**Hand-over note: core shop visit, brake disc foundry**

The foundry makes sand cores for brake discs. Two people lift them out of each core machine by hand, in dust and heat. It wants a floor-mounted six-axis industrial robot arm with a double suction gripper. With similar enquiries we plan 400 a year.

**The work**
- Two cores of 4 kg, 40 mm thick, stand on edge in the machine, 296 mm between centres. Each offers a flat at least 160 mm across. The arm lifts both and lays them flat on a pallet, within 0.5 mm.
- Payload is 20 kg at the tool flange, gripper included.
- Reach is 1.8 m from the first axis to the wrist centre.
- The base turns at least 150° each way. The three main axes reach 180°/s, the wrist axes 370°/s.

**The site**
- Concrete floor. The fixings must stay within a 500 mm square; cable plugs may stick out behind.
- Complete with gripper and floor fixings, no more than 330 kg.
- Abrasive sand, splashed water, 5 to 45 °C. IP65.
- 400 V three-phase, 5 kW. The drives stand in a separate cabinet. Its two cables end in size 16B hoods, one for power and brakes, one for signals. Air comes by an 8 mm hose.
- Other grippers must fit: tool face to ISO 9409-1-50-4-M6.

**Upkeep**

The foundry's own fitters do all repairs.
- Any motor must come out with the arm standing in place.
- With the arm slung, they must be able to free one axis at a time.
- Nothing may drop when the power fails, and the arm must still know its position after a four-week shutdown.
- If a main axis runs into the end of its travel at full speed, the damage must be a small part that they can replace.

## Design

## What the arm has to hold up

The worst rest case is the arm stretched level with 20 kg at the flange. I estimate 27 kg for the lower arm, 27 for the elbow, 19 for the forearm and 4 for the wrist, drives included.

- Shoulder (J2): 9.81 × (27×0.38 + 27×0.80 + 19×1.25 + 4×1.66 + 20×1.75) ≈ 950 N m.
- Elbow (J3): about 320 N m by the same sum.
- Base (J1): about 160 kg m² stretched, so 6 rad/s² takes 960 N m.

The gripper loads the wrist harder than the payload figure suggests. The cups' lips lie 205 mm to the side of the last axis, so the cores' centre lies 225 mm to the side and 240 mm along, a lever of 329 mm. Two cores give 8 × 9.81 × 0.329 = 26 N m on J6, and the gripper's own steel adds about 7.

## Links that make 1.8 m

J2 stands 170 ahead of J1 and 480 above the foot. The lower arm is 780 long. The wrist centre lies 850 along and 135 above J3. Reach is 170 + 780 + √(850² + 135²) = 1,811 mm.

| Choice | Taken | Rejected, and why |
|---|---|---|
| Weight on J2 | motor carries it: 950 of 1,175 N m rated | a balancer: one more wearing unit in the sand for a load that the drive already holds |
| Leads at J1 | up the middle of a hollow reducer | a loop outside the base, which must follow 340° of turn close to the floor |
| J5 and J6 motors | across the forearm, with belts | motors behind J4 with nested shafts: J5 would then need bevel gears in the wrist too. The belts cost 1.6 × 9.81 × (0.54 + 0.66) = 19 N m on J3 |
| Castings beyond J2 | aluminium | iron, 2.6 times as heavy at the same walls, with only 225 N m to spare at J2 |

The six sheathed leads and one air hose through J1 fill a third of the 48 mm bore (sum of d² = 749 against 2,304).

## Six drives

Rated torque is the motor's torque through its gearing, or the reducer's rating if that is less.

| Axis | Motor | Reduction | Load at rest, N m | Rated / peak, N m | Speed |
|---|---|---|---|---|---|
| J1 | 3 kW | gears 24:80, hollow cycloidal 36.75; 122.5 in all | – | 980 / 2,450 | 206°/s |
| J2 | 3 kW | cycloidal 145.6 | 950 | 1,175 / 3,060 | 206°/s |
| J3 | 1.5 kW | cycloidal 126 | 320 | 412 / 1,029 | 238°/s |
| J4 | 0.6 kW | gears 30:66, hollow cycloidal 27; 59.4 in all | 38 | 96 / 245 | 480°/s |
| J5 | 0.4 kW | belt 1:1, strain wave 80 | 38 | 44 / 96 | 412°/s |
| J6 | 0.4 kW | belt 1:1, mitre gears, strain wave 50 | 33 | 33 / 73 | 705°/s |

J5 also turns J6's input, which the controller corrects. With both at full speed J6's motor runs at 705/6 × 50 + 412/6 = 5,944 rpm, of 6,000.

The reducers' own bearings carry the links; the wrist also has a ball bearing in the other cheek. J4's are the tight ones: 686 N m of tilt in work. At rest they carry an estimated 290, and each rad/s² of J1, J2 and J3 adds 54, 49 and 26. J1 acts square to the others, so at 6, 4 and 4 rad/s² they see √((290 + 196 + 104)² + 324²) = 673 N m. The controller holds the axes to that.

Screws carry torque by friction; pins only clock the links. At J2, 12 M12 screws × 40 kN × 0.15 × 62.5 mm = 4,500 N m, against a peak of 3,060. Under their heads, 5 mm steel plates spread the preload over the aluminium.

## Castings and what they ask of the shape

At 400 a year the large hollow links suit sand casting, with cores for the gear chambers and cable ways. That asks for draft of about 1 to 2° and 3 mm of stock on milled faces. J2's peak torque puts only about 20 MPa of bending into the lower arm's waist, so stiffness and castable walls decide its size.

| Pieces | Material | Process |
|---|---|---|
| Base, turret | ductile iron | sand cast, milled |
| Lower arm, elbow, neck, fork, wrist body, covers of elbow and forearm | aluminium A356 | cast, milled |
| J1 and J4 gears and pinions | 42CrMo4, bought hardened and tempered | turned, hobbed last, so no quench moves the flanks |
| Cable tube, tool flange, bearing seat | steel C45 | turned |
| Stop pins, cross shaft | 42CrMo4 | turned; shaft keyways milled |
| Pulleys | 6061-T6 | turned, milled, hard anodised |
| Cable liners | acetal | turned |
| Connector plate, bottom cover | S235 | laser cut |
| Gripper channel, cup plate | S355 | laser cut; channel bent |
| Floor plate | S235 | cut, drilled, tapped |

## Keeping sand out

O-rings close the reducer flanges and motor pilots of J1 to J4. A V-ring closes the well round J1's reducer, and two drains empty what passes it. At the wrist a 75 × 90 lip seal faces outward, in front of the bearing, belts and motors.

## A crash that costs a pin

J1 and J2 stop on 22 mm steel pins with polyurethane sleeves. J3's pin has a 28 mm shank in a deep aluminium seat and a 20 mm working end. Each holds its drive's peak torque; struck at full speed it is meant to bend and be replaced. At J1 that doesn't yet spare the rest: with the arm stretched and loaded, even a pin that gives its whole 40 mm stops it at 3.6² × 0.178 / (2 × 0.04) = 29 rad/s². That tilts J4's bearings with 54 × 29 = 1,566 N m, and they take 1,372 in an emergency. J2's pins stop it at 3.6² × 0.146 / (2 × 0.04) = 24 rad/s² at best, which with the load at rest makes 290 + 49 × 24 = 1,466 N m. J3's pin takes its 290 J at about 24 kN, so within 12 mm: 4.15² × 0.133 / (2 × 0.012) = 95 rad/s², or 26 × 95 = 2,470 N m. One lug on the lower arm meets J3's pin where the forearm folds down. Alone it would leave the upward end to the controller, so a second lug, 49 × 50 mm, stands out behind J3 and meets the same pin 1° past the full 160° of upward travel. The pin bends there at 870 N m / 0.036 m = 24 kN, which puts 24,000 × 62 / 17,100 = 87 MPa into the lug's root, against a yield of 170. The conduit passes about 60 mm clear of it.

## Two cups for two cores

A post and a bent channel carry an upright plate with two 140 mm cups, 296 apart. At 0.8 bar a sealed cup pulls 0.0154 m² × 80,000 Pa = 1.2 kN. Sand leaks, so each cup has its own ejector, valve and vacuum signal, and one bad core doesn't release the other. But a power cut can stop the foundry's compressor too, and leaking cores would then fall. The air line must get a receiver with a non-return valve, sized on the ejectors' air use to hold them until they are taken off; it costs floor space. Its volume has to be worked out from that air use, which the trial on porous cores settles, from the foundry's air pressure, and from the time that its people need to take the cores off.

## Leads, hoses and bought parts

Bought are the motors with brakes and absolute encoders, reducers, mitre gears, belts, bearings, seals, connectors, valves and cups.

In the base, 800 mm of harness lie in a loose coil for J1's turn. A 32 mm conduit then loops out along J2's axis, runs up inside the lower arm and bows across to the elbow. Between clips the J2 loop bends to an estimated 72 mm, 9 times the thickest lead in it. It must therefore be a soft sleeve round loose leads; a stiff conduit would be overbent. J5 and J6's leads pass J4 in a lined sleeve, with 600 mm free to twist.

## Building it and mending it

The turret with J1's reducer goes on the base, then the cable tube from below. J2, the lower arm, the finished elbow, neck, fork and wrist follow, then the wrist motors and belts, and last the flange, the gripper and its valves.

J1 to J3's motors unbolt from outside and bring their pinion or input gear with them. J4's comes out behind the elbow cover; J5 and J6's lie under the belt covers. Six buttons on the rear plate release one brake each. Gauge pins or keys reset each axis's zero.

## Check against the brief

| Target | Verdict |
|---|---|
| 20 kg at the flange | held at rest; not shown in motion, as 673 of 686 N m at J4's bearings rests on estimated masses: the parts must be weighed, and the accelerations cut if the sum grows |
| Two 4 kg cores | to be tested: with its axis level J6 holds up to about 33 N m at rest, all of its rating, so that pose must be brief |
| Grip on porous cores | to be tested |
| Reach 1.8 m | met, 1,811 mm |
| Base ±150° | met, ±170° |
| 180 and 370°/s | met, lowest 206 and 412°/s |
| Placing within 0.5 mm | to be tested; J1's gear backlash gives 0.18/80/36.75 × 1,811 = 0.11 mm, but each arc minute of lost motion in its reducer adds 0.53 mm, so the makers' figures for all six axes must be summed before release |
| 500 mm square | met, 450 mm plate; the anchors' hold has to be worked out from the floor's concrete |
| 330 kg | met on estimate, 296 kg |
| 400 V | met |
| Two 16B hoods, 8 mm air hose | met, two size 16B connectors and an 8 mm union on the rear plate |
| 5 kW | to be tested on the real cycle |
| IP65, 5 to 45 °C | to be tested, once seals are added under the covers of elbow and forearm, between neck and fork, under the wrist's bearing seat and at the flanges of J5 and J6's reducers, where none is drawn |
| ISO tool face | met in its diameters, threads and pin hole; the centring bore's depth of 5 mm is still to be checked against the standard |
| Motors out in place | met, with the arm slung |
| One axis freed at a time | met |
| No drop | brakes on all six motors, and self-holding valves keep the suction on while the air lasts, both to be tested; missed for leaking cores if the compressor stops too, until the receiver is in |
| Position kept four weeks | two lithium cells feed the encoders; to be tested |
| Crash breaks a small part | missed at all three main axes until their stops yield over a longer way or J4 gets stronger bearings; then to be tested on the pins of J1, J2 and J3 (J1 stretched brings 0.5 × 160 × 3.6² ≈ 1,040 J) |

With this gripper the controller also narrows J5 and J6, so that the cup plate clears the forearm and the hoses aren't overstretched.

The model that follows doesn't have the receiver in the air line, the missing seals or the cure for the stops of J1 to J3. We can't release the arm to you until they are in.

design.py (build123d, millimetres) builds the pieces and their assembly, and ends with product, the parts list, where each made piece names the folder of its shop programs. Its other words: bodies: what moves as one, the first standing still; joins: how the copies of a body hold; joints: a tree, each at 0 in the pose drawn; couples: gears, screws, belts and cables; cables: drawn only; order: each copy with the way it comes from, and how far; show: about six seconds of the product at work; stands: false if it is held, hung or bolted down; mounted: what a wall, door or bench holds; yearly: how many are made in a year; spec: the ratings, loads, sizes and flows of such a product; drives: what moves each axis; tools: tool points with their payload; unit: two parts of one bought reducer or screw. Part 1 of 5:

FILE: design.py
import functools
import math
from bisect import bisect
from collections import namedtuple
from itertools import accumulate

from build123d import *


# ---------------------------------------------------------------- axes and pose
PLATE_T = 25  # floor plate
J2_X, J2_H = 170, 480  # shoulder: ahead of J1, above the foot
ARM_L = 780  # J2 to J3
J4_OFFSET = 135  # J3 to the forearm's line
WRIST_X = 850  # J3 to the wrist centre, along the forearm
FLANGE_X = 110  # wrist centre to the tool face
J1_POSE, J2_POSE, J3_POSE = 11, -20, 11.5  # from the zero pose: lower arm upright, forearm level
J5_POSE, J6_POSE = 90 - J2_POSE - J3_POSE, J1_POSE
RANGES = {"J1": (-170, 170), "J2": (-100, 155), "J3": (-160, 86), "J4": (-200, 200), "J5": (-135, 135), "J6": (-360, 360)}
J2_Z = PLATE_T + J2_H

BASE = Rot(0, 0, -J1_POSE)
TURRET = Location()
ARM = Pos(J2_X, 0, J2_Z) * Rot(0, J2_POSE - 90, 0)  # x runs from J2 to J3
ELBOW = ARM * Pos(ARM_L, 0, 0) * Rot(0, 90 + J3_POSE, 0)  # x runs along the forearm
FORE = ELBOW * Pos(0, 0, J4_OFFSET)
WRIST = FORE * Pos(WRIST_X, 0, 0) * Rot(0, J5_POSE, 0)  # x runs to the tool
TOOL = WRIST * Pos(FLANGE_X, 0, 0) * Rot(J6_POSE, 0, 0) * Rot(0, -90, 0)  # z points back into the wrist


def facing(way, at, u=0, v=0):
    """A face that looks along an axis ("+x" to "-z") at that coordinate; u and v are its other two coordinates, in the order x, y, z."""
    k, sign = "xyz".index(way[1]), 1 if way[0] == "+" else -1
    origin = [u, v]
    origin.insert(k, at)
    return Plane(origin, x_dir=(0, 1, 0) if k == 0 else (1, 0, 0), z_dir=[sign * (i == k) for i in range(3)])


def polar(r, angle):
    return r * math.cos(math.radians(angle)), r * math.sin(math.radians(angle))


def ring(pcd, n, start=0):
    return tuple(polar(pcd / 2, start + 360 * k / n) for k in range(n))


def three_groups(pcd, n, step, start=0):
    """The bolts of a cycloidal reducer's carrier stand in three groups, between its cranks."""
    return tuple(polar(pcd / 2, start + 120 * g + step * (k - (n - 1) / 2)) for g in range(3) for k in range(n))


def corners(w, h, x=0, y=0):
    return [(x + a * w / 2, y + b * h / 2) for a, b in ((1, 1), (-1, 1), (-1, -1), (1, -1))]


def turned(outline):
    """A body of revolution about z from (radius, z) points; a third number rounds that corner."""
    with BuildPart() as round_body:
        revolve(Plane.XZ * rounded_outline(outline), Axis.Z)
    return round_body.part


def drafted(outline, length, draft=2.0):
    """A flat outline drawn out along its normal, narrowing by the draft."""
    return Solid.extrude_taper(outline, outline.normal_at() * length, draft)


def rounded_outline(points):
    """A face in XY from (x, y) or (x, y, corner radius) points."""
    with BuildSketch() as sketch:
        Polygon(*[p[:2] for p in points], align=None)
        for x, y, *r in points:
            if any(r):
                fillet(sketch.vertices().sort_by_distance((x, y, 0))[0], *r)
    face = sketch.sketch.face()
    return face if face.normal_at().Z > 0 else -face


def pad(w, h, r, x=0, y=0):
    """A rectangular face in XY with round corners."""
    return rounded_outline([(*p, r) for p in corners(w, h, x, y)])


def egg(x0, r0, x1, r1):
    """A face in XY round two circles on the x axis."""
    a = math.degrees(math.acos((r0 - r1) / (x1 - x0)))
    (p, q), (u, v) = polar(r0, a), polar(r1, a)
    return Face(Wire([Edge.make_three_point_arc((x0 + p, q), (x0 - r0, 0), (x0 + p, -q)), Edge.make_line((x0 + p, -q), (x1 + u, -v)),
                      Edge.make_three_point_arc((x1 + u, -v), (x1 + r1, 0), (x1 + u, v)), Edge.make_line((x1 + u, v), (x0 + p, q))]))


# ---------------------------------------------------------------- sculpted bodies
def section(x, y0, y1, z0, z1, n, mid, slope, taper):
    """The outline across X at x: y0 to y1 wide at height mid, z0 to z1 high. n: 2 an ellipse, 6 nearly square. Both halves lean in from mid by slope, the draft; taper lowers it toward y0."""
    y, half, edges = (y0 + y1) / 2, (y1 - y0) / 2, []
    for high, power in zip((z1 - mid, z0 - mid), n):
        lean = min(slope * abs(high), 0.6 * half)
        turns = [k * math.pi / 400 for k in range(401)]
        rise = [abs(math.sin(t)) ** (2 / power) if 0 < k < 400 else 0 for k, t in enumerate(turns)]
        across = [math.copysign(abs(math.cos(t)) ** (2 / power), math.cos(t)) for t in turns]
        fine = [Vector(x, y + (half - lean * r) * c, mid + high * r * (1 - taper * (1 - c) / 2)) for c, r in zip(across, rise)]
        run = [0, *accumulate((b - a).length for a, b in zip(fine, fine[1:]))]
        spots = [(bisect(run, s := run[-1] * k / 16) - 1, s) for k in range(1, 16)]
        points = [fine[0], *(fine[i] + (fine[i + 1] - fine[i]) * ((s - run[i]) / (run[i + 1] - run[i])) for i, s in spots), fine[-1]]
        ways = [Vector(0, -lean, way * high).normalized() * (run[-1] / 16) for way in (1, -1)]
        edges.append(Edge.make_spline(points, ways, parameters=list(range(17)), scale=False))
    return Wire(edges)


def even(rows):
    """Rows at even steps, on curves that pass through the given ones and never overshoot them."""
    flat = [(*r[:5], *(r[5] if isinstance(r[5], tuple) else (r[5], r[5])), r[6]) for r in rows]
    steps = [math.hypot(b[0] - a[0], max(abs(v - u) for u, v in zip(a[1:5], b[1:5]))) for a, b in zip(flat, flat[1:])]
    rates = [[(v - u) / h for u, v in zip(a, b)] for a, b, h in zip(flat, flat[1:], steps)]
    slopes = [rates[0], *([2 * p * q / (p + q) if p * q > 0 else 0 for p, q in zip(a, b)] for a, b in zip(rates, rates[1:])), rates[-1]]
    out, count = [], min(max(round(sum(steps) / 15), 12), 40)
    for i in range(count):
        s, k = i * sum(steps) / (count - 1), 0
        while k < len(steps) - 1 and s > steps[k]:
            s, k = s - steps[k], k + 1
        t, h = s / steps[k], steps[k]
        r = [(1 + 2 * t) * (1 - t) ** 2 * a + t * (1 - t) ** 2 * h * p + t * t * (3 - 2 * t) * b + t * t * (t - 1) * h * q for a, b, p, q in zip(flat[k], flat[k + 1], slopes[k], slopes[k + 1])]
        out.append((*r[:5], (r[5], r[6]), r[7]))
    return out


def body(rows, wall=0.0, taper=0.0, draft=2.0, at=Plane.XY):
    """A smooth solid along X through rows (x, y0, y1, z0, z1, n), parted at z = 0. With wall: the room inside."""
    rows = [(*r, 0) for r in rows]
    if wall:
        slope = lambda k, i: (rows[min(k + 1, len(rows) - 1)][i] - rows[max(k - 1, 0)][i]) / (rows[min(k + 1, len(rows) - 1)][0] - rows[max(k - 1, 0)][0])
        rows = [(r[0], *(r[i] + wall * math.hypot(1, slope(k, i)) * (1 if i % 2 else -1) for i in range(1, 5)), *r[5:]) for k, r in enumerate(rows)]
    rows = even(rows)
    near = [(rows[max(k - 1, 0)], rows[min(k + 1, len(rows) - 1)]) for k in range(len(rows))]
    steep = [min(math.hypot(1, max(abs(b[1] - a[1]), abs(b[2] - a[2])) / (b[0] - a[0])), 4) for a, b in near]
    return Solid.make_loft([at * section(*r, math.tan(math.radians(draft)) * s, taper) for r, s in zip(rows, steep)])


# ---------------------------------------------------------------- screws and the features that take them
# A bolted joint: where its screws stand on the parting face, their thread and length, the thickness that they clamp, and the depth of a counterbore over that.
Bolts = namedtuple("Bolts", "spots m length grip sunk", defaults=(0,))
Size = namedtuple("Size", "pitch clear head cbore key")
METRIC = {3: Size(0.5, 3.4, 5.5, 6.5, 2.5), 4: Size(0.7, 4.5, 7, 8, 3), 5: Size(0.8, 5.5, 8.5, 10, 4), 6: Size(1, 6.6, 10, 11, 5), 8: Size(1.25, 9, 13, 15, 6),
          10: Size(1.5, 11, 16, 18, 8), 12: Size(1.75, 13.5, 18, 20, 10), 16: Size(2, 17.5, 24, 26, 14)}
# A diamond pin that clocks a link on its reducer: where it stands, its size, and the depth of the hole that its head enters
Dowel = namedtuple("Dowel", "spot d length sunk")
DIAMOND_LAND, DIAMOND_ANGLE, DIAMOND_SHORT = 0.2, 30, 1  # its lands' width in diameters, its flats' angle, and the room under its head
DIAMOND_PRESS = 0.02  # its shank is p6, in H7
CENTRE = [(0, 0)]
FIT = 0.04  # comes off each spigot and slip-fit shaft
PRESS = 0.01  # interference of a ball bearing's seat, k5 or N7
LEAD = 0.5  # lead-in chamfer
STOCK = 3  # left on castings for the mill
CORD, GROOVE_W, GROOVE_H = 2, 2.7, 1.6  # O-rings in face grooves
PLUG_M, PLUG_PITCH, PLUG_L = 10, 1, 8  # grease plug DIN 908 M10x1
ZERO_PIN, ZERO_DEPTH, ZERO_KEY = 8, 12, 5  # an axis is at zero where a gauge pin (J1 to J4) or key (J5, J6) enters both its links
KEYS = {10: (3, 1.4, 1.8), 14: (5, 2.3, 3), 19: (6, 2.8, 3.5), 22: (6, 2.8, 3.5)}  # DIN 6885, by shaft: width, depth in the hub, depth in the shaft


def thread_depth(b):
    return math.ceil(b.length - b.grip + 1.5 * METRIC[b.m].pitch + 0.2)


def drill_depth(b):
    return math.ceil(thread_depth(b) + 2 * METRIC[b.m].pitch)


def tap_drill(m, pitch=None):
    return round(m - (pitch or METRIC[m].pitch) + 0.01, 1)


def sunk_in(face, spots, tool):
    with Locations(face):
        with Locations(*spots):
            add(tool, mode=Mode.SUBTRACT)


def tapped(face, b, through=0):
    """Threads under the parting face: blind, or through that thickness."""
    r, core, deep = b.m / 2, tap_drill(b.m) / 2, drill_depth(b)
    blind = [(r, -thread_depth(b)), (core, -thread_depth(b)), (core, -deep), (0, -deep - 0.36 * core)]
    sunk_in(face, b.spots, turned([(0, 0), (r, 0), *([(r, -through), (0, -through)] if through else blind)]))


def cleared(face, b, below=0):
    """Clearance holes over the parting face, with their counterbores."""
    r, wide = METRIC[b.m].clear / 2, METRIC[b.m].cbore / 2
    top = [(wide, b.grip), (wide, b.grip + b.sunk), (0, b.grip + b.sunk)] if b.sunk else [(0, b.grip)]
    sunk_in(face, b.spots, turned([(0, -below), (r, -below), (r, b.grip), *top]))


def drilled(face, spots, d, depth, point=False):
    sunk_in(face, spots, turned([(0, 0), (d / 2, 0), (d / 2, -depth), (0, -depth - 0.18 * d * point)]))


def dowel_depth(dowel):
    return dowel.length - dowel.sunk + 2


def dowel_hole(face, dowel):
    """The blind hole in a link, under the face that lies on the reducer."""
    drilled(face, [dowel.spot], dowel.d, dowel_depth(dowel), point=True)


def mirrored(dowel):
    """The dowel as the other face of the joint sees it."""
    return dowel._replace(spot=(dowel.spot[0], -dowel.spot[1]))


def zero_slot(floor, ends, depth):
    """A round-ended key slot between two centres, over its floor."""
    start, end = (Vector(p) for p in ends)
    with BuildSketch() as slot:
        SlotCenterPoint((start + end) / 2, end, ZERO_KEY)
    return Solid.extrude(floor * slot.sketch.face(), floor.z_dir * depth)


def bored(face, steps, spots=CENTRE):
    """A stepped bore of (diameter, depth) steps, each with a lead-in."""
    outline, top = [(0, 0)], 0
    for d, depth in steps:
        outline += [(d / 2 + LEAD, -top), (d / 2, -top - LEAD), (d / 2, -depth)]
        top = depth
    sunk_in(face, spots, turned([*outline, (0, -top)]))


def faced(face, outline=None, height=30):
    """Takes off the stock over a face, within an outline or all over."""
    extrude(face * (outline or pad(2000, 2000, 0)), amount=height, mode=Mode.SUBTRACT)


def disc(d, x=0, y=0):
    return Face(Wire.make_circle(d / 2, Plane((x, y, 0))))


def roof(face, half, parting="x", at=0, reach=400):
    """What lies over the stock of a face that stands along the pull: the stock is ridged on the parting, which runs along the face's x or y."""
    rise = STOCK + half * math.tan(math.radians(1.3))
    drop = reach * math.tan(math.radians(1.3))
    gable = rounded_outline([(at - reach, rise - drop, 0), (at, rise, 0), (at + reach, rise - drop, 0), (at + reach, rise + 60, 0), (at - reach, rise + 60, 0)])
    across = Plane((-reach, 0, 0), x_dir=(0, 1, 0), z_dir=(1, 0, 0)) if parting == "x" else Plane((0, reach, 0), x_dir=(1, 0, 0), z_dir=(0, -1, 0))
    return face.location * Solid.extrude(across * gable, across.z_dir * 2 * reach)


def parted(face, outline, up, down, draft=1.5):
    """A rib or pad drawn both ways from the parting."""
    halves = [drafted(side, length, draft) for side, length in ((face * outline, up), (-(face * outline), down)) if length]
    return halves[0] + halves[1:] if up and down else halves[0]


def blend(solid, into, radius):
    """Joins a solid to the part being built, with a fillet along the seam."""
    add(solid)
    fillet(into.edges(Select.NEW), radius)


def keyway(shaft, z0, z1):
    w, deep, _ = KEYS[shaft]
    with Locations((0, 0, z0)):
        Box(shaft / 2 + deep, w, z1 - z0, align=(Align.MIN, Align.CENTER, Align.MIN), mode=Mode.SUBTRACT)


def key_body(shaft, z0, z1, seat=False):
    """A round-ended key on a shaft along z, or its seat."""
    w, _, deep = KEYS[shaft]
    with BuildPart() as key:
        with BuildSketch(Plane.YZ.offset(shaft / 2 - deep)):
            with Locations((0, (z0 + z1) / 2)):
                SlotOverall(z1 - z0, w - (0 if seat else FIT), rotation=90)
        extrude(amount=w)
    return key.part


def hexagon(flats):
    return rounded_outline([(*polar(flats / math.sqrt(3), 60 * k), 0) for k in range(6)])


def threads(face, b):
    """The listing of a bought unit's tapped holes."""
    return [{"male": False, "d": b.m, "pitch": METRIC[b.m].pitch, "from": list(face.from_local_coords((*p, 0))), "to": list(face.from_local_coords((*p, -thread_depth(b))))} for p in b.spots]


def thread(male, d, pitch, z0, z1):
    return {"male": male, "d": d, "pitch": pitch, "from": [0, 0, z0], "to": [0, 0, z1]}


# ---------------------------------------------------------------- standard parts
@functools.cache
def make_screw(m, length):
    """ISO 4762."""
    r, head, tip = m / 2, METRIC[m].head / 2, min(0.12 * m, 0.6)
    with BuildPart() as screw:
        add(turned([(0, -length), (r - tip, -length), (r, tip - length), (r, 0), (head, 0), (head, 0.9 * m), (head - 0.09 * m, m), (0, m)]))
        extrude(Plane.XY.offset(0.45 * m) * hexagon(METRIC[m].key), amount=m, mode=Mode.SUBTRACT)
    return screw.part


@functools.cache
def make_flat_screw(m, length):
    """ISO 10642."""
    with BuildPart() as screw:
        add(turned([(0, -length), (0.4 * m, -length), (m / 2, 0.1 * m - length), (m / 2, -0.62 * m), (1.12 * m, 0), (0, 0)]))
        extrude(Plane.XY.offset(-0.44 * m) * hexagon(0.62 * m), amount=m, mode=Mode.SUBTRACT)
    return screw.part


def make_hex_bolt(m, length, flats, head):
    """ISO 4017."""
    with BuildPart() as bolt:
        add(turned([(0, -length), (m / 2 - 0.5, -length), (m / 2, 0.5 - length), (m / 2, 0), (0, 0)]))
        extrude(hexagon(flats), amount=head)
    return bolt.part


def make_nut(m, flats, height):
    with BuildPart() as nut:
        extrude(hexagon(flats), amount=height)
        Hole(m / 2)
    return nut.part


def ring_outline(bore, outside, width):
    return [(bore / 2, 0), (outside / 2, 0), (outside / 2, width), (bore / 2, width)]


def make_ring(bore, outside, width):
    """A washer, spacer, buffer or sealed bearing."""
    return turned(ring_outline(bore, outside, width))


def make_race(bore, outside, width, inner):
    split, dip = (bore + 0.32 * (outside - bore)) / 2, 0.05 * (outside - bore)
    raceway = lambda r: [(r, 0.3 * width), (r - dip, 0.45 * width), (r - dip, 0.55 * width), (r, 0.7 * width)]
    if inner:
        return turned([(bore / 2, 0), (split, 0), *raceway(split), (split, width), (bore / 2, width)])
    a, b, c = split + 0.1, outside / 2 - 0.16 * (outside - bore), outside / 2
    return turned([(a, 0.3), (b, 0.3), (b, 0), (c, 0), (c, width), (b, width), (b, width - 0.3), (a, width - 0.3), *raceway(a)[::-1]])


def make_dowel(d, length):
    return turned([(0, 0), (d / 2 - LEAD, 0), (d / 2, LEAD), (d / 2, length - LEAD), (d / 2 - LEAD, length), (0, length)])


def make_diamond_pin(dowel):
    """The round shank stands on z = 0. The head under it bears on two lands, and is relieved along x."""
    head, r, seat, land = dowel.sunk - DIAMOND_SHORT, (dowel.d - FIT) / 2, (dowel.d + DIAMOND_PRESS) / 2, DIAMOND_LAND * dowel.d / 2
    shank, slope = dowel.length - head, math.tan(math.radians(DIAMOND_ANGLE))
    tip = math.sqrt(r ** 2 - land ** 2) + land / slope
    diamond = rounded_outline([(tip * slope, 0), (0, tip), (-tip * slope, 0), (0, -tip)])
    with BuildPart() as pin:
        add(turned([(0, -head), (r - LEAD, -head), (r, 2 * LEAD - head), (r, 0), (seat, 0), (seat, shank - LEAD), (seat - LEAD, shank), (0, shank)]))
        extrude(disc(2 * dowel.d) - diamond, amount=head, dir=(0, 0, -1), mode=Mode.SUBTRACT)
    return pin.part


def make_o_ring(bore):
    with BuildPart() as o_ring:
        Torus((bore + CORD) / 2, CORD / 2)
    return o_ring.part


def o_groove(z, bore, way):
    """The face groove for an O-ring, sunk from z the way given."""
    r = (bore + CORD - GROOVE_W) / 2
    add(turned([(r, z), (r + GROOVE_W, z), (r + GROOVE_W, z + way * GROOVE_H), (r, z + way * GROOVE_H)]), mode=Mode.SUBTRACT)


def make_lip_seal(shaft, outside, width):
    a, b = shaft / 2, outside / 2 + 0.1  # the rubber jacket is larger than its bore
    lip = min((b - a) / 5, 1)
    case = 1.5 * lip
    return turned([(b, 0), (b, width), (a + lip, width), (a - 0.15, 0.3 * width), (a + lip, 0.1 * width), (a + 2 * lip, 0.1 * width), (a + 2.4 * lip, width - case), (b - case, width - case), (b - case, 0)])


def make_bonded_seal(bore, outside, width):
    """A steel ring with a rubber lip inside it, as the screw's head squeezes it."""
    return make_ring(bore, outside, width)


def make_snap_ring(bore, outside, width):
    """A flat ring for a bore, as it lies in its groove."""
    with BuildPart() as snap_ring:
        add(make_ring(bore, outside, width))
        extrude(pad(outside / 2, 0.2 * bore, 0, outside / 2), amount=width, mode=Mode.SUBTRACT)
    return snap_ring.part


def make_wave_washer(bore, outside, thickness, height):
    """Three waves, at the working height."""
    wave = (height - thickness) / 2
    rims = [Edge.make_spline([Vector(*polar(d / 2, a), wave + wave * math.cos(math.radians(3 * a))) for a in range(0, 360, 10)], periodic=True) for d in (bore, outside)]
    with BuildPart() as washer:
        add(Solid.extrude(Face.make_surface_from_curves(*rims), (0, 0, thickness)))
    return washer.part


def make_toothed_washer(bore, outside, width):
    """DIN 6797 A, pressed flat."""
    with BuildPart() as washer:
        add(make_ring(bore, outside, width))
        with PolarLocations(outside / 2, 8):
            Box(2, 1, 2 * width, mode=Mode.SUBTRACT)
    return washer.part


def end_washer_outline(m, outside, thickness):
    hole, rim = METRIC[m].clear / 2, 1.12 * m
    return [(hole, 0), (outside / 2, 0), (outside / 2, thickness - LEAD), (outside / 2 - LEAD, thickness), (rim, thickness), (hole, thickness - rim + hole)]


def make_end_washer(m, outside, thickness):
    """A countersunk washer for a shaft's end."""
    return turned(end_washer_outline(m, outside, thickness))


def make_grease_plug():
    with BuildPart() as plug:
        add(turned([(0, -PLUG_L), (PLUG_M / 2, -PLUG_L), (PLUG_M / 2, 0), (7, 0), (7, 3), (0, 3)]))
        extrude(Plane.XY.offset(-2) * hexagon(5), amount=5, mode=Mode.SUBTRACT)
    return plug.part


def port(face, spots, depth, m=PLUG_M, pitch=PLUG_PITCH, thread_l=PLUG_L + 2, point=0.36):
    """A fine thread with a drilling behind it."""
    core = tap_drill(m, pitch) / 2
    sunk_in(face, spots, turned([(0, 0), (m / 2, 0), (m / 2, -thread_l), (core, -thread_l), (core, -depth), (0, -depth - point * core)]))


def make_standoff(m, length, stud, flats):
    with BuildPart() as post:
        extrude(hexagon(flats), amount=length)
        add(turned([(0, 0), (m / 2, 0), (m / 2, -stud), (0, -stud)]))
        drilled(Plane.XY.offset(length), CENTRE, m, 2.5 * m)
    return post.part


def make_p_clip(d, reach, width=16):
    """A rubber-lined clip: the screw at the origin, the loop's axis along x."""
    with BuildPart() as clip:
        with BuildSketch(Plane.YZ):
            with Locations((reach, d / 2 + CLIP_T)):
                Circle(d / 2 + CLIP_T)
            with Locations((-8, 0)):
                Rectangle(reach + 8, CLIP_T, align=Align.MIN)
            with Locations((reach, d / 2 + CLIP_T)):
                Circle(d / 2, mode=Mode.SUBTRACT)
        extrude(amount=width / 2, both=True)
        Hole(METRIC[6].clear / 2)
    return clip.part


CLIP_T = 2.5
CLIP_SCREW = Bolts(CENTRE, 6, 12, CLIP_T)
CONDUIT_D, CLIP_REACH = 32, 30
CLIP_POST_L = 50
CLIP_POST = Bolts(CENTRE, 6, 10, 0)
LEAD_CLIP_D, PAIR_CLIP_D, SMALL_CLIP_REACH = 11, 9, 16  # round the four leads of J5 and J6, and round J6's two
TIE_BITE, TIE_W, TIE_T = 0.4, 4.8, 1.3


def make_cable_tie(big, small, apart):
    """Drawn tight round a conduit on the z axis and a hose on +x."""
    with BuildPart() as tie:
        extrude(egg(0, big / 2 - TIE_BITE + TIE_T, apart, small / 2 - TIE_BITE + TIE_T), amount=TIE_W / 2, both=True)
        with Locations((-big / 2 - 2.5, 0, 0)):
            Box(5, 7, 7)
        extrude(egg(0, big / 2 - TIE_BITE, apart, small / 2 - TIE_BITE), amount=TIE_W, both=True, mode=Mode.SUBTRACT)
    return tie.part


# ---------------------------------------------------------------- hard stops of J1 to J3
# A pin holds its drive's peak torque without a set. Struck at full speed it bends, which takes the energy, and is renewed; those in iron are drawn by their thread
STOP_D, STOP_OUT, STOP_SUNK, STOP_PRESS, STOP_BOSS = 22, 40, 40, 0.04, 44
STOP_THREAD = Bolts(CENTRE, 8, 10, 0)
BUFFER = (STOP_D - 0.7, 30, 38)  # polyurethane, stretched over the pin


def stop_pin_outline():
    r = (STOP_D + STOP_PRESS) / 2
    return [(0, -STOP_SUNK), (r - 1, -STOP_SUNK), (r, 2 - STOP_SUNK), (r, STOP_OUT - 1), (r - 1, STOP_OUT), (0, STOP_OUT)]


def make_stop_pin():
    with BuildPart() as pin:
        add(turned(stop_pin_outline()))
        tapped(Plane.XY.offset(STOP_OUT), STOP_THREAD)
    return pin.part


def stop_hole(face, spots=CENTRE):
    drilled(face, spots, STOP_D, STOP_SUNK + 1, point=True)


# J3's pin stands in aluminium, so a thick shank slides into a deep seat, and a screw from the far side holds it and drives it out.
# Its thin end bends at 870 N m, 26 kN at the lug, and takes a strike of 290 J in 19 degrees; the seat then bears 120 MPa against a yield of 170
ELBOW_STOP_D, ELBOW_STOP_OUT, ELBOW_SHANK_D, ELBOW_SHANK_L = 20, 58, 28, 64
ELBOW_BUFFER = (ELBOW_STOP_D - 0.7, BUFFER[1], ELBOW_STOP_OUT - 2)


def elbow_stop_pin_outline():
    r, shank = ELBOW_STOP_D / 2, (ELBOW_SHANK_D - FIT) / 2
    return [(0, -ELBOW_SHANK_L), (shank - 1, -ELBOW_SHANK_L), (shank, 1 - ELBOW_SHANK_L), (shank, -4), (r + 1, -2.5), (r, 0), (r, ELBOW_STOP_OUT - 1), (r - 1, ELBOW_STOP_OUT), (0, ELBOW_STOP_OUT)]


def make_elbow_stop_pin():
    with BuildPart() as pin:
        add(turned(elbow_stop_pin_outline()))
        tapped(facing("-z", -ELBOW_SHANK_L), J3_STOP_SCREW)
    return pin.part


# ---------------------------------------------------------------- servo motors
# The mounting face lies on z = 0, the shaft points to +z, the key to +x; the plugs stand on the +x side.
Servo = namedtuple("Servo", "name flange plate length pilot pilot_h pcd m shaft shaft_l end_m grams seal", defaults=(0,))
SERVO_130 = Servo("AC servo motor 3 kW 400 V, 9.5 N m, 5000 rpm, flange 130, with FKM shaft seal, 24 V brake, thermal protector and absolute encoder", 130, 12, 205, 110, 6, 145, 8, 22, 55, 8, 12500, 40)
SERVO_100 = Servo("AC servo motor 1.5 kW 400 V, 4.8 N m, 5000 rpm, flange 100, with FKM shaft seal, grooved spigot, 24 V brake, thermal protector and absolute encoder", 100, 10, 183, 95, 7, 115, 8, 19, 55, 6, 5600, 35)
SERVO_80 = Servo("AC servo motor 0.6 kW 400 V, 1.9 N m, 6000 rpm, flange 80, with FKM shaft seal, 24 V brake, thermal protector and absolute encoder", 80, 8, 105, 70, 3, 90, 5, 14, 30, 5, 2300, 28)
SERVO_60 = Servo("AC servo motor 0.4 kW 400 V, 1.27 N m, 6000 rpm, flange 60, with short shaft, 24 V brake, thermal protector and absolute encoder", 60, 7, 114, 50, 3, 70, 4, 14, 16, 5, 1600)
SPIGOT_GROOVE_Z = 2.3  # the 100 flange is too narrow for a face groove, so its O-ring lies in the spigot and seals in the elbow's bore
BRAKE_AT, ENCODER_AT = 0.6, 0.8  # where these begin, as shares of the length
PLUGS_AT = (0.5, 0.86)
END_THREAD = 2.8  # depth of a shaft's end thread, in diameters


def servo_bolts(s, length):
    return Bolts(ring(s.pcd, 4, 45), s.m, length, s.plate)


def servo_sizes(s):
    """Across the housing's flats, the journals, the bearings' outside and width, the rotor."""
    return s.flange - 3, s.shaft + 3, round(0.27 * s.flange + s.shaft), round(0.07 * s.length), round(0.36 * s.flange + s.shaft)


def octagon(flats):
    return rounded_outline([(*polar(flats / 2 / math.cos(math.pi / 8), 22.5 + 45 * k), 3) for k in range(8)])


def cooling_ribs(s, z0, z1):
    """What is cut from between the ribs of the larger motors."""
    with BuildSketch() as channels:
        with PolarLocations(servo_sizes(s)[0] / 2, 3, 90, 270):
            with GridLocations(0, 0.11 * s.flange, 1, 3):
                Rectangle(8, 0.045 * s.flange)
    return [Solid.extrude(Plane.XY.offset(z0) * channel, (0, 0, z1 - z0)) for channel in channels.faces()]


@functools.cache
def make_servo_stator(s):
    flats, journal, race, width, rotor = servo_sizes(s)
    back = -BRAKE_AT * s.length
    with BuildPart() as stator:
        extrude(pad(s.flange, s.flange, 0.08 * s.flange), amount=-s.plate)
        extrude(octagon(flats), amount=back)
        add(turned([(0, 0), ((s.pilot - FIT) / 2, 0), ((s.pilot - FIT) / 2, s.pilot_h - LEAD), (s.pilot / 2 - LEAD, s.pilot_h), (0, s.pilot_h)]))
        if s.flange >= 100:
            add(cooling_ribs(s, back, -s.plate - 6), mode=Mode.SUBTRACT)
        if s.seal:
            drilled(Plane.XY.offset(s.pilot_h), CENTRE, s.seal, s.pilot_h + 1)
        a, b, c = journal / 2 + 0.5, race / 2, rotor / 2 + 0.6
        add(turned([(0, 10), (a, 10), (a, -2), (b, -2), (b, -2 - width), (c, -2 - width), (c, back + width), (b, back + width), (b, back), (0, back)]), mode=Mode.SUBTRACT)
        cleared(Plane.XY.offset(-s.plate), servo_bolts(s, 0))
        if s is SERVO_100:
            add(Pos(0, 0, SPIGOT_GROOVE_Z) * make_ring(s.pilot - 2 * GROOVE_H, s.pilot + 2, GROOVE_W), mode=Mode.SUBTRACT)
        elif s.seal:
            o_groove(0, s.pilot + 1, -1)
    return stator.part


@functools.cache
def make_servo_rotor(s):
    _, journal, _, width, rotor = servo_sizes(s)
    back, r, j, tail = -BRAKE_AT * s.length, (s.shaft - FIT) / 2, journal / 2 - FIT, -(ENCODER_AT + 0.08) * s.length
    with BuildPart() as shaft:
        add(turned([(0, s.shaft_l), (r - LEAD, s.shaft_l), (r, s.shaft_l - LEAD), (r, s.pilot_h + 1), (j, s.pilot_h + 1), (j, -2.3 - width), (rotor / 2, -2.3 - width),
                    (rotor / 2, back + width + 0.3), (j, back + width + 0.3), (j, tail), (0, tail)]))
        add(key_body(s.shaft, s.pilot_h + 2, s.shaft_l - 1))
        drilled(Plane.XY.offset(s.shaft_l), CENTRE, s.end_m, END_THREAD * s.end_m)
    return shaft.part


def make_servo_bearing(s):
    _, journal, race, width, _ = servo_sizes(s)
    return make_ring(journal, race, width)


def make_servo_seal(s):
    """In the nose, with its lip toward the grease."""
    with BuildPart() as seal:
        add(facing("-z", s.pilot_h).location * make_lip_seal(servo_sizes(s)[1], s.seal, s.pilot_h + 1))
    return seal.part


def make_servo_brake(s):
    flats, journal, *_ = servo_sizes(s)
    with BuildPart() as brake:
        extrude(Plane.XY.offset(-BRAKE_AT * s.length) * octagon(flats), amount=(BRAKE_AT - ENCODER_AT) * s.length)
        chamfer(brake.faces().sort_by(Axis.Z)[0].edges(), 1.5)
        if s.flange >= 100:
            add(cooling_ribs(s, -ENCODER_AT * s.length, -BRAKE_AT * s.length), mode=Mode.SUBTRACT)
        Hole(journal / 2 + 0.5)
    return brake.part


def make_servo_encoder(s):
    r, top, edge = 0.4 * s.flange, -ENCODER_AT * s.length, 0.05 * s.flange
    with BuildPart() as cap:
        add(turned([(r, top), (r, edge - s.length), (r - edge, -s.length), (0, -s.length), (0, 3 - s.length), (r - edge - 1, 3 - s.length), (r - 3, edge + 2 - s.length), (r - 3, top - 8),
                    (s.shaft / 2 + 2, top - 8), (s.shaft / 2 + 2, top)]))
        with Locations((r - 2, 0, -PLUGS_AT[1] * s.length)):  # the feedback plug's foot
            Box(servo_sizes(s)[0] / 2 - r + 2, 0.2 * s.flange, 0.1 * s.length, align=(Align.MIN, Align.CENTER, Align.CENTER))
    return cap.part


def plug_size(s):
    return round(0.19 * s.flange)


@functools.cache
def make_servo_plug(s):
    """A keyed angle plug on its socket; the lead leaves toward +y."""
    d = plug_size(s)
    with BuildPart() as plug:
        Box(d, d, d, align=(Align.MIN, Align.CENTER, Align.CENTER))
        fillet(plug.faces().sort_by(Axis.X)[-1].edges(), d / 5)
        add(facing("+y", 0, d / 2).location * turned([(0, 0), (0.4 * d, 0), (0.4 * d, 0.6 * d), (0.47 * d, 0.6 * d), (0.47 * d, d), (0.33 * d, 1.2 * d), (0, 1.2 * d)]))
    return plug.part


def servo_bearings(s, place):
    return [place * Pos(0, 0, z) * make_servo_bearing(s) for z in (-2 - servo_sizes(s)[3], -BRAKE_AT * s.length)]


def plug_places(s, place):
    return [place * Pos(servo_sizes(s)[0] / 2, 0, -share * s.length) * Rot(180 if s is SERVO_130 else 0, 0, 0) for share in PLUGS_AT]


# ---------------------------------------------------------------- cycloidal reducers of J1 to J4
# The flange seats on z = 0 with the body in a bore below it; the output face looks up. Teeth, lobes and pins are left plain
Cycloid = namedtuple("Cycloid", "name ratio outside flange body depth output out_z sun o_ring case_bolts out_bolts dowel grams")
J1_UNIT = Cycloid("cycloidal reducer, hollow, size 100, 36.75 to 1, 980 N m", 36.75, 250, 22, 199, 28, 176, 52, 85, 110,
                  Bolts(ring(228, 14), 10, 30, 12, 10), Bolts(three_groups(146, 3, 20, 30), 12, 40, 22), Dowel(polar(73, 330), 10, 24, 12), 17500)
J2_UNIT = Cycloid("cycloidal reducer, size 125, 145.6 to 1, 1225 N m", 145.6, 234, 22, 186, 34, 160, 42, 19, 90,
                  Bolts(ring(212, 16, 11.25), 10, 30, 12, 10), Bolts(three_groups(125, 4, 20, 60), 12, 40, 22), Dowel(polar(62.5, 120), 12, 30, 17), 13900)
J3_UNIT = Cycloid("cycloidal reducer, size 42, 126 to 1, 412 N m", 126, 166, 18, 126, 32, 112, 31, 13, 56,
                  Bolts(ring(148, 12, 15), 8, 25, 10, 8), Bolts(three_groups(84, 3, 25), 10, 30, 18), Dowel(polar(42, 60), 8, 24, 13), 6300)
J4_UNIT = Cycloid("cycloidal reducer, hollow, size 10, 27 to 1, 98 N m, main bearings for 686 N m of tilt, 1372 N m momentary", 27, 147, 14, 115, 32.5, 97, 25, 44, 56,
                  Bolts(ring(132, 12, 15), 6, 25, 14), Bolts(three_groups(72, 3, 22), 6, 25, 13), Dowel(polar(40, 60), 6, 16, 9), 4600)
RACE_W, THROW = 9, 1.2  # main bearings' width, the cranks' eccentricity
INPUT_BEARINGS = {J1_UNIT: ((80, 100, 10), [26]), J4_UNIT: ((40, 50, 6), [-21, 14])}  # carry the hollow inputs: size, heights
DECK_O_RING = 164  # outside J1's carrier screws: keeps water from their holes


def cycloid_sizes(u):
    """Radius of the case's bore, of the carrier's rim and of the cranks' circle; a crank's radius; the heights between which the discs lie; where the first crank stands."""
    bore, low = u.body / 2 - 7, 10 - u.depth + RACE_W
    first = math.degrees(math.atan2(*[sum(p[k] for p in u.out_bolts.spots[:len(u.out_bolts.spots) // 3]) for k in (1, 0)])) + 60
    return bore, bore - 8, (u.sun / 2 + bore - 8) / 2, round((bore - u.sun / 2) / 8), low, u.flange - RACE_W - 3, first


def input_bearings(u, play=0):
    """With play: the grooves that they lie in."""
    (bore, outside, width), heights = INPUT_BEARINGS[u]
    return [Pos(0, 0, z - play) * make_ring(bore - play, outside, width + 2 * play) for z in heights]


def pillars(u, grown=0):
    _, rim, _, _, _, _, first = cycloid_sizes(u)
    r = math.hypot(*u.out_bolts.spots[0])
    with BuildSketch() as three:
        with PolarLocations(0, 3, first + 60):
            SlotArc(Edge.make_circle(r, start_angle=-30, end_angle=30), 2 * (min(rim - r, u.out_bolts.m / 2 + 2) + grown))
    return three.sketch


@functools.cache
def make_cycloid_case(u):
    bore, b, r = cycloid_sizes(u)[0], (u.body - FIT) / 2, u.outside / 2
    with BuildPart() as case:
        add(turned([(bore, -u.depth), (b - 1, -u.depth), (b, 1 - u.depth), (b, 0), (r, 0), (r, u.flange - 2), (r - 2, u.flange), (bore, u.flange)]))
        cleared(Plane.XY, u.case_bolts)
        o_groove(0, u.body + 2, 1)
    return case.part


@functools.cache
def make_cycloid_carrier(u):
    bore, rim, circle, crank, low, high, first = cycloid_sizes(u)
    hole, out = u.sun / 2 + 0.5, (u.output - FIT) / 2
    with BuildPart() as carrier:
        add(turned([(hole, high), (rim - FIT, high), (rim - FIT, u.flange - 2.8), (bore - 0.5, u.flange - 2.8), (bore - 0.5, u.flange + 0.5), (out, u.flange + 0.5), (out, u.out_z - 1),
                    (out - 1, u.out_z), (hole, u.out_z)]))
        add(turned([(hole, low - RACE_W), (rim - FIT, low - RACE_W), (rim - FIT, low), (hole, low)]))
        extrude(Plane.XY.offset(low) * pillars(u), amount=high - low, dir=(0, 0, 1))
        drilled(Plane.XY.offset(high + RACE_W), ring(2 * circle, 3, first), 2 * crank, high - low + 2 * RACE_W)
        tapped(Plane.XY.offset(u.out_z), u.out_bolts)
        drilled(Plane.XY.offset(u.out_z), [u.dowel.spot], u.dowel.d, u.dowel.sunk)
        o_groove(u.out_z, u.o_ring, -1)
        if u is J1_UNIT:
            o_groove(u.out_z, DECK_O_RING, -1)
        if u in INPUT_BEARINGS:
            add(input_bearings(u), mode=Mode.SUBTRACT)
    return carrier.part


def make_cycloid_bearing(u):
    bore, rim, *_ = cycloid_sizes(u)
    return make_ring(2 * rim, 2 * bore, RACE_W)


@functools.cache
def make_cycloid_discs(u):
    """Both discs, half a turn apart, on their three cranks with the spur wheels."""
    bore, _, circle, crank, low, high, first = cycloid_sizes(u)
    thick = (high - low) / 2 - 0.6
    with BuildPart() as discs:
        for z, side in ((low + 0.4, 1), (high - 0.4 - thick, -1)):
            extrude(Plane.XY.offset(z) * disc(2 * (bore - THROW - 0.5), side * THROW), amount=thick)
        extrude(Plane.XY.offset(low) * pillars(u, 1), amount=high - low, dir=(0, 0, 1), mode=Mode.SUBTRACT)
        Hole(u.sun / 2 + 1)
        wheel = min(circle - u.sun / 2 - 0.5, bore - circle - 0.5)
        with PolarLocations(circle, 3, first):
            add(turned([(0, 1 - u.depth), (wheel, 1 - u.depth), (wheel, 9 - u.depth), (crank - FIT, 9 - u.depth), (crank - FIT, high + RACE_W - 0.5), (0, high + RACE_W - 0.5)]))
    return discs.part


def cycloid_bearings(u, place):
    low, high = cycloid_sizes(u)[4:6]
    return [place * Pos(0, 0, z) * make_cycloid_bearing(u) for z in (low - RACE_W, high)]


INPUT_HUB = 40  # the input gears' hubs, on which the lip seals run
INPUT_SEAL = (INPUT_HUB, 62, 7)
SCREW_SEALS = {"J2": (8.7, 14, 1), "J3": (6.7, 11, 1)}  # bonded seals under the input gears' screws keep the grease out of bore and keyway


def make_input_gear(u, s, gap, grip):
    """Sold with the reducer, bored to the motor, whose face lies gap below the seat; its teeth stand beyond the shaft's end."""
    start, end, r = s.pilot_h + 1 - gap, s.shaft_l - gap, INPUT_HUB / 2
    neck, sun = -u.depth - 0.5, u.sun / 2
    with BuildPart() as gear:
        add(turned([(0, start), (r - 1, start), (r, start + 1), (r, neck), (sun, neck), (sun, end + grip), (0, end + grip)]))
        drilled(facing("-z", start), CENTRE, s.shaft, end - start + 1)
        keyway(s.shaft, start, end + 1)
        Hole(METRIC[s.end_m].clear / 2)
    return gear.part


# ---------------------------------------------------------------- strain wave units of J5 and J6
# The output face lies on z = 0 and looks up. Teeth are left plain
Wave = namedtuple("Wave", "name ratio outside flange_low flange_top body length output case_top bore case_bolts out_bolts dowel grams")
J5_UNIT = Wave("strain wave reducer, flat unit 25 with input shaft, 80 to 1, 44 N m", 80, 98, -29, -24, 82, 31, 62, -3, 17,
               Bolts(ring(90, 12, 15), 4, 14, 5), Bolts(ring(46, 8, 22.5), 5, 12, 6), Dowel(polar(23, 0), 4, 10, 5), 1000)
J6_UNIT = Wave("strain wave reducer, unit 20 with input shaft, 50 to 1, 33 N m", 50, 91, -18, -10, 72, 53, 72, -10, 17,
               Bolts(ring(81, 8, 22.5), 4, 12, 4, 4), Bolts(ring(48, 8, 22.5), 4, 12, 5, 4), Dowel(polar(24, 90), 4, 10, 5), 1050)
J6_PILOT = (20, 3)  # centres the tool flange


def wave_sizes(u):
    """Radius of the output bearing and of the flexspline; where the bearing ends and the wave generator lies."""
    return u.body / 2 - 8, u.body / 2 - 11, min(u.case_top - 9, -12), 4 - u.length, 4 - u.length + 0.2 * u.length


@functools.cache
def make_wave_case(u):
    race, cup, under, low, _ = wave_sizes(u)
    b, r, hole = (u.body - FIT) / 2, u.outside / 2, u.bore / 2 + FIT
    with BuildPart() as case:
        add(turned([(hole, -u.length), (b - LEAD, -u.length), (b, LEAD - u.length), (b, u.case_top - LEAD), (b - LEAD, u.case_top), (race + FIT, u.case_top), (race + FIT, under - 0.2),
                    (cup + 0.3, under - 0.2), (cup + 0.3, low - 0.3), (hole, low - 0.3)]))
        add(turned([(b - 2, u.flange_low), (r, u.flange_low), (r, u.flange_top), (b - 2, u.flange_top)]))
        if u is J5_UNIT:  # screwed from the input side
            cleared(facing("-z", u.flange_top), u.case_bolts)
        else:
            cleared(Plane.XY.offset(u.flange_low), u.case_bolts)
    return case.part


@functools.cache
def make_wave_output(u):
    """The output flange with the flexspline's cup."""
    race, cup, under, low, _ = wave_sizes(u)
    r = (u.output - FIT) / 2
    with BuildPart() as output:
        add(turned([(0, 0), (r - LEAD, 0), (r, -LEAD), (r, u.case_top + 0.3), (race, u.case_top + 0.3), (race, under), (cup, under), (cup, low), (cup - 1, low), (cup - 1, under), (0, under)]))
        tapped(Plane.XY, u.out_bolts)
        drilled(Plane.XY, [u.dowel.spot], u.dowel.d, u.dowel.sunk)
        if u is J6_UNIT:
            drilled(Plane.XY, CENTRE, *J6_PILOT)
    return output.part


def wave_generator(u):
    _, cup, _, low, top = wave_sizes(u)
    return [(u.bore / 2, top), (cup - 1.2, top), (cup - 1.2, low), (u.bore / 2, low)]


def make_wave_input(u, shoulder, shaft, length, m):
    """The wave generator on a keyed shaft, whose shoulder lies that far below the output face."""
    end, r = -shoulder - length, (shaft - FIT) / 2
    with BuildPart() as generator:
        add(turned([(0, wave_sizes(u)[4]), *wave_generator(u), (u.bore / 2, -shoulder), (r, -shoulder), (r, end + LEAD), (r - LEAD, end), (0, end)]))
        if u is J6_UNIT:  # its key goes in after the shim
            add(key_body(shaft, end + 1, -shoulder - 1 - MITRE_SHIM[2], seat=True), mode=Mode.SUBTRACT)
        else:
            add(key_body(shaft, end + 1, -shoulder - 1))
        drilled(facing("-z", end), CENTRE, m, END_THREAD * m)
    return generator.part


# ---------------------------------------------------------------- gear teeth
# The gears are hobbed last, in steel that is sold hardened and tempered, so no quench moves their flanks: these bear 590 MPa (J1) and 470 (J4) at peak torque, against 750.
BACKLASH = 0.09  # of a pair, in modules; half comes off each gear


def flank(module, teeth, backlash):
    """Half a tooth from root to tip: (radius, angle from its middle), involute at 20 degrees."""
    pitch = module * teeth / 2
    base, root, tip = pitch * math.cos(math.radians(20)), pitch - 1.25 * module, pitch + module
    involute = lambda r: math.tan(a := math.acos(min(base / r, 1))) - a
    half = (math.pi * module / 2 - backlash) / (2 * pitch) + involute(pitch)
    return [(r, math.degrees(half - involute(r))) for r in (root + (tip - root) * k / 5 for k in range(6))]


def toothed(module, teeth):
    """A spur gear's outline, with a tooth on +x."""
    side, step, edges = flank(module, teeth, BACKLASH * module / 2), 360 / teeth, []
    for a in (k * step for k in range(teeth)):
        up, down = [polar(r, a - t) for r, t in side], [polar(r, a + t) for r, t in side[::-1]]
        edges += [Edge.make_spline([Vector(p) for p in up]), Edge.make_three_point_arc(up[-1], polar(side[-1][0], a), down[0]), Edge.make_spline([Vector(p) for p in down]),
                  Edge.make_three_point_arc(down[-1], polar(side[0][0], a + step / 2), polar(side[0][0], a + step - side[0][1]))]
    return Face(Wire(edges))


def cut_teeth(module, teeth, z0, z1):
    extrude(Plane.XY.offset(z0) * (disc(module * (teeth + 6)) - toothed(module, teeth)), amount=z1 - z0, dir=(0, 0, 1), mode=Mode.SUBTRACT)

def pinion_outline(s, module, teeth, hub, width):
    """A pinion on a motor's shaft, in the motor's frame: from the shaft's shoulder to just past its end."""
    z0, z1, tip, bore = s.pilot_h + 1, s.shaft_l + 1, module * (teeth + 2) / 2, s.shaft / 2
    return [(bore + LEAD, z0), (hub / 2, z0), (hub / 2, z1 - width), (tip, z1 - width), (tip, z1), (bore + LEAD, z1), (bore, z1 - LEAD), (bore, z0 + LEAD)]


def pinion(s, module, teeth, hub, width):
    with BuildPart() as gear:
        add(turned(pinion_outline(s, module, teeth, hub, width)))
        cut_teeth(module, teeth, s.shaft_l + 1 - width, s.shaft_l + 1)
        keyway(s.shaft, 0, s.shaft_l + 1)
    return gear.part


# ================================================================ floor plate and base
PLATE_W, ANCHOR_PITCH, ANCHOR_HOLE = 450, 400, 18
FOOT_W, FOOT_T, FOOT_PITCH = 356, 24, 300
FOOT = Plane.XY.offset(PLATE_T)
FOOT_BOLTS = Bolts(corners(FOOT_PITCH, FOOT_PITCH), 16, 45, FOOT_T - 2, 6)
FOOT_SPOT_D, FOOT_WASHER = 36, (17, 30, 3)
FOOT_DOWEL_HOLES, FOOT_DOWEL = corners(150, FOOT_PITCH + 32), (10, 40)  # two of the four take dowels
FOOT_DOWELS = FOOT_DOWEL_HOLES[1::2]
FOOT_SLOT_AT, FOOT_SLOT_W, FOOT_SLOT_RUN = FOOT_DOWELS[0], FOOT_DOWEL[0] + FIT, 1  # the far dowel stands in a slot that points at the near one
FOOT_SLOT_ENDS = [tuple(Vector(FOOT_SLOT_AT) + Vector(FOOT_SLOT_AT).normalized() * run)[:2] for run in (-FOOT_SLOT_RUN, FOOT_SLOT_RUN)]
FOOT_REAMED = [spot for spot in FOOT_DOWEL_HOLES if spot != FOOT_SLOT_AT]
TURRET_Z = 258  # the turret's underside
DECK_Z = TURRET_Z - J1_UNIT.out_z  # the J1 carrier stands here
DECK, DECK_UNDER = Plane.XY.offset(DECK_Z), facing("-z", DECK_Z - J1_UNIT.out_bolts.grip)
WELL_Z, DECK_SPOT_D = DECK_Z + 6, 170
J1_SEAT = facing("-z", TURRET_Z)
J1_OUT = J1_SEAT.offset(J1_UNIT.out_z).rotated((0, 0, J1_POSE))  # in the base's frame
TUBE_D, TUBE_BORE, TUBE_FLANGE, TUBE_TOP = 60, 52, 104, 343
TUBE_BOLTS = Bolts(ring(84, 4, 45), 6, 16, 7)
TUBE_O_RING, TUBE_GROOVE_Z = TUBE_D - 2 * CORD, 8  # seals in the deck's bore
BOX_X, BOX_W, BOX_TOP = -222, 200, 198
BOX_Z = 111  # middle of the connector plate
BOX_FACE = Plane((BOX_X, 0, BOX_Z), x_dir=(0, -1, 0), z_dir=(-1, 0, 0))
BOX_MOUTH = (150, 124, 8)
PANEL, PANEL_T = (186, 160, 8), 4
GASKET_SHEET, GASKET_T = 2, 1.6  # as cut, and as squeezed
PANEL_BOLTS = Bolts([*corners(170, 144), (0, 72), (0, -72), (85, 0), (-85, 0)], 5, 14, PANEL_T + GASKET_T)
BOTTOM_D, BOTTOM_T, BOTTOM_SUNK, BOTTOM_MOUTH = 334, 3, 10, 302  # the cover that shuts the wiring room lies in the foot
BOTTOM = facing("-z", PLATE_T + BOTTOM_SUNK)
BOTTOM_BOLTS = Bolts(ring(318, 12, 15), 5, 12, BOTTOM_T + GASKET_T)
J1_STOP_R, J1_STOP_ANGLE, COLLAR_Z = 178, 52.5, TURRET_Z - 8
J1_STOP = facing("+z", COLLAR_Z - 5, *polar(J1_STOP_R, J1_STOP_ANGLE))
RIM, RIM_BORE = Plane.XY.offset(COLLAR_Z), [(J1_UNIT.outside + 4, 18)]  # a V-ring on the reducer's case runs on the rim and shuts the well
V_RING = (6.5, 5)  # its body: across, high
DRAIN_D, DRAIN_L, DRAIN_FALL, DRAIN_ANGLES = 10, 50, 5, (90, 125)  # what gets past it runs off the well's floor on the far side
DRAINS = [Plane(Rot(0, 0, a) * Pos(161, 0, WELL_Z - 3) * Rot(0, 90 + DRAIN_FALL, 0)) for a in DRAIN_ANGLES]
J1_ZERO = polar(138.5, 150)
J1_DOWEL_AT = [tuple(J1_OUT.from_local_coords(J1_UNIT.dowel.spot))[:2]]
HARNESS_POST_ANGLE, HARNESS_D = 150, 36  # under the deck: the harness's clip and the casting's own earth screw
HARNESS_POST = CLIP_POST._replace(spots=[polar(72, -HARNESS_POST_ANGLE)])
EARTH_LUG, EARTH_WASHER = (4.3, 8, 1), (4.3, 8, 0.5)
BOND_SCREW = Bolts([polar(58, -178)], 4, 6, EARTH_LUG[2] + EARTH_WASHER[2])
BASE_PORT_ANGLE, BASE_PORT_Z = -79, 194
BASE_PORT = Plane((*polar(158, BASE_PORT_ANGLE), BASE_PORT_Z), x_dir=(0, 0, 1), z_dir=(*polar(1, BASE_PORT_ANGLE), 0))
BASE_PORT_L, BASE_RISER = 120, polar(38, BASE_PORT_ANGLE)  # the grease way to the reducer
BASE_PORT_FLAT, PORT_SPOT_D = (40, 70, 0, 10), 18


def make_floor_plate():
    with BuildPart() as plate:
        extrude(pad(PLATE_W, PLATE_W, 8), amount=PLATE_T)
        drilled(FOOT, corners(ANCHOR_PITCH, ANCHOR_PITCH), ANCHOR_HOLE, PLATE_T)
        tapped(FOOT, FOOT_BOLTS, through=PLATE_T)
        drilled(FOOT, FOOT_DOWELS, FOOT_DOWEL[0], PLATE_T)
    return plate.part


def make_anchor():
    """Stud, washer and nut of a wedge anchor; its shank in the concrete is left out"""
    with BuildPart() as anchor:
        add(turned([(0, 0), (8, 0), (8, PLATE_T), (15, PLATE_T), (15, PLATE_T + 3), (8, PLATE_T + 3), (8, PLATE_T + 29), (7, PLATE_T + 30), (0, PLATE_T + 30)]))
        extrude(Plane.XY.offset(PLATE_T + 3) * hexagon(24), amount=14)
    return anchor.part


@functools.cache
def base_blank():
    """The outside as cast, parted at the foot."""
    low = Plane.XY.offset(PLATE_T - STOCK)
    with BuildPart() as blank:
        add(turned([(0, PLATE_T - STOCK), (164.3, PLATE_T - STOCK), (159, 212, 14), (147, 224, 8), (146, COLLAR_Z + STOCK, 2), (125, COLLAR_Z + STOCK, 2), (124, WELL_Z, 6), (0, WELL_Z)]))
        box = drafted(low * pad(100, BOX_W + 6, 14, BOX_X + 44), BOX_TOP - PLATE_T + STOCK, 1.2)
        blend(box.fillet(6, box.faces().sort_by(Axis.Z)[-1].edges()), blank, 8)
        column = low.rotated((0, 0, J1_STOP_ANGLE)) * egg(J1_STOP_R - 14, 28, J1_STOP_R, 24)
        add(drafted(column, J1_STOP.origin.Z - PLATE_T + STOCK, 1.2))
        blend(drafted(low * pad(FOOT_W, FOOT_W, 28), FOOT_T + STOCK), blank, 5)
    return blank.part


@functools.cache
def base_room():
    """The cored inside."""
    under = DECK_UNDER.origin.Z - STOCK
    with BuildPart() as room:
        add(turned([(0, 0), (152, 0), (147, under, 14), (TUBE_D / 2 - STOCK, under), (TUBE_D / 2 - STOCK - 1, WELL_Z + 1), (0, WELL_Z + 1)]))
        extrude(BOX_FACE.offset(12) * pad(*BOX_MOUTH), amount=-120)
    return room.part


def make_base():
    with BuildPart() as base:
        add(base_blank())
        add(base_room(), mode=Mode.SUBTRACT)
        faced(facing("-z", PLATE_T))
        faced(BOX_FACE)
        tapped(BOX_FACE, PANEL_BOLTS)
        drilled(FOOT.offset(FOOT_T + 8), FOOT_BOLTS.spots, FOOT_SPOT_D, FOOT_T + 8 - FOOT_BOLTS.grip)
        cleared(FOOT, FOOT_BOLTS._replace(sunk=0))
        drilled(FOOT.offset(FOOT_T), FOOT_REAMED, FOOT_DOWEL[0], FOOT_T)
        with BuildSketch(FOOT):
            SlotCenterPoint(FOOT_SLOT_AT, FOOT_SLOT_ENDS[1], FOOT_SLOT_W)
        extrude(amount=FOOT_T, mode=Mode.SUBTRACT)
        bored(Plane.XY.offset(WELL_Z), [(J1_UNIT.output, WELL_Z - DECK_Z), (TUBE_D, WELL_Z - DECK_UNDER.origin.Z + STOCK)])
        faced(DECK_UNDER, disc(DECK_SPOT_D), 10)
        bored(DECK_UNDER, [(TUBE_D, 1)])
        cleared(J1_OUT, J1_UNIT.out_bolts)
        tapped(DECK_UNDER, TUBE_BOLTS)
        tapped(DECK_UNDER, HARNESS_POST)
        tapped(DECK_UNDER, BOND_SCREW)
        drilled(DECK, J1_DOWEL_AT, J1_UNIT.dowel.d, dowel_depth(J1_UNIT.dowel), point=True)
        faced(RIM)
        bored(RIM, RIM_BORE)
        for drain in DRAINS:
            sunk_in(drain, CENTRE, turned([(0, 0), (DRAIN_D / 2, 0), (DRAIN_D / 2, -DRAIN_L), (0, -DRAIN_L - 0.3 * DRAIN_D)]))
        drilled(RIM, [J1_ZERO], ZERO_PIN, ZERO_DEPTH, point=True)
        stop_hole(J1_STOP)
        faced(BOTTOM, disc(BOTTOM_D + 2), BOTTOM_SUNK)
        tapped(BOTTOM, BOTTOM_BOLTS)
        faced(BASE_PORT, pad(*BASE_PORT_FLAT), 5)
        port(BASE_PORT, CENTRE, BASE_PORT_L, point=0.6)
        drilled(DECK, [BASE_RISER], 6, DECK_Z - BASE_PORT_Z)
    return base.part


def make_v_ring():
    """As fitted: stretched from a bore of 225 over the reducer's case, with its back on the turret at z = 0 and its lip bent against the base's rim."""
    (across, high), r, rim = V_RING, J1_UNIT.outside / 2, TURRET_Z - COLLAR_Z
    return turned([(r - 0.5, 0), (r + across - 1.5, 0), (r + across, high), (r + 2, high), (r + across + 0.3, rim - 0.5), (r + across, rim + 0.3), (r - 0.5, high)])


def make_bottom_gasket():
    with BuildPart() as gasket:
        add(make_ring(BOTTOM_MOUTH, BOTTOM_D, GASKET_SHEET))
        cleared(Plane.XY, BOTTOM_BOLTS)
    return gasket.part


def make_bottom_cover():
    with BuildPart() as cover:
        extrude(disc(BOTTOM_D), amount=BOTTOM_T)
        cleared(Plane.XY, BOTTOM_BOLTS)
    return cover.part


def cable_tube_outline():
    r, bore, low, top = (TUBE_D - FIT) / 2, TUBE_BORE / 2, -TUBE_BOLTS.grip, TUBE_TOP - DECK_UNDER.origin.Z
    return [(bore + 1.5, low), (TUBE_FLANGE / 2, low), (TUBE_FLANGE / 2, 0), (r, 0), (r, top - 2), (r - 1, top), (bore + LEAD, top), (bore, top - LEAD), (bore, low + 1.5)]


def make_cable_tube():
    """Leads the harness through J1 and keeps the grease from it."""
    with BuildPart() as tube:
        add(turned(cable_tube_outline()))
        add(Pos(0, 0, TUBE_GROOVE_Z) * make_ring(TUBE_D - 2 * GROOVE_H, TUBE_D + 2, GROOVE_W), mode=Mode.SUBTRACT)
        cleared(facing("-z", 0), TUBE_BOLTS)
    return tube.part


LINER_BORE, LINER_LIP, LINER_PRESS = 48, (58, 2), 0.08


def liner_outline(seat, inside, lip, top, length):
    """Pressed into a tube of that length up to its lip; it stands 2 mm past the other end."""
    r, bore, low = (seat + LINER_PRESS) / 2, inside / 2, -length - 2
    return [(bore + 1, low), (r - LEAD, low), (r, low + 2), (r, 0), (lip / 2, 0), (lip / 2, top), (bore + 1.5, top), (bore, top - 1.5), (bore, low + 1)]


def tube_liner_outline():
    return liner_outline(TUBE_BORE, LINER_BORE, *LINER_LIP, TUBE_TOP - DECK_UNDER.origin.Z + TUBE_BOLTS.grip)


def make_tube_liner():
    """Keeps the leads off the steel and its rims."""
    return turned(tube_liner_outline())


# The harness is gripped by a clip under the deck and by a gland on the turret; between them it lies in a loose coil, which takes J1's turn
# Each sheathed cable's place in the gland's grommet, and its diameter; the conduit begins above the gland
TUBE_WAYS = {"arm power": (-14, 4, 16), "arm signals": (-7, -13, 13), "J1 power": (5, 17, 9), "J1 feedback": (-7, 18, 7), "J2 power": (15, -5, 9), "J2 feedback": (16, 8, 7), "air": (8, -16, 8)}
HARNESS_COLLAR_D, HARNESS_COLLAR_BORE, HARNESS_COLLAR_FLANGE, HARNESS_COLLAR_TOP = 72, 64, (79.9, 3), 374
HARNESS_GLAND_M, HARNESS_GLAND_PITCH, HARNESS_GLAND_THREAD, HARNESS_GLAND_O_RING = 63, 1.5, 10, 64  # EN 60423 M63 x 1.5
HARNESS_GLAND_FLATS, HARNESS_GLAND_D = 68, 74
GROMMET_D, GROMMET_Z, GROMMET_L, GROMMET_SQUEEZE = 55, 8, 20, 2  # the nut shortens it by so much, which closes it on every sheath
GROMMET_TOP, GLAND_NUT_L, GLAND_NUT_LIP = GROMMET_Z + GROMMET_L, 15, 3


def harness_collar_outline(thread_d=HARNESS_GLAND_M):
    r, bore, (flange, thick), top = (HARNESS_COLLAR_D + 0.05) / 2, HARNESS_COLLAR_BORE / 2, HARNESS_COLLAR_FLANGE, HARNESS_COLLAR_TOP - TUBE_TOP
    run_out = top - HARNESS_GLAND_THREAD - 2
    return [(bore, -thick), (flange / 2, -thick), (flange / 2, 0), (r, 0), (r, top - 2), (r - LEAD, top), (thread_d / 2, top), (thread_d / 2, run_out), (bore, run_out)]


def make_harness_collar():
    """Turns with the turret and carries the gland over the tube."""
    return turned(harness_collar_outline())


def gland_hexagon(z):
    return Plane.XY.offset(z) * (hexagon(HARNESS_GLAND_FLATS) & disc(HARNESS_GLAND_D))
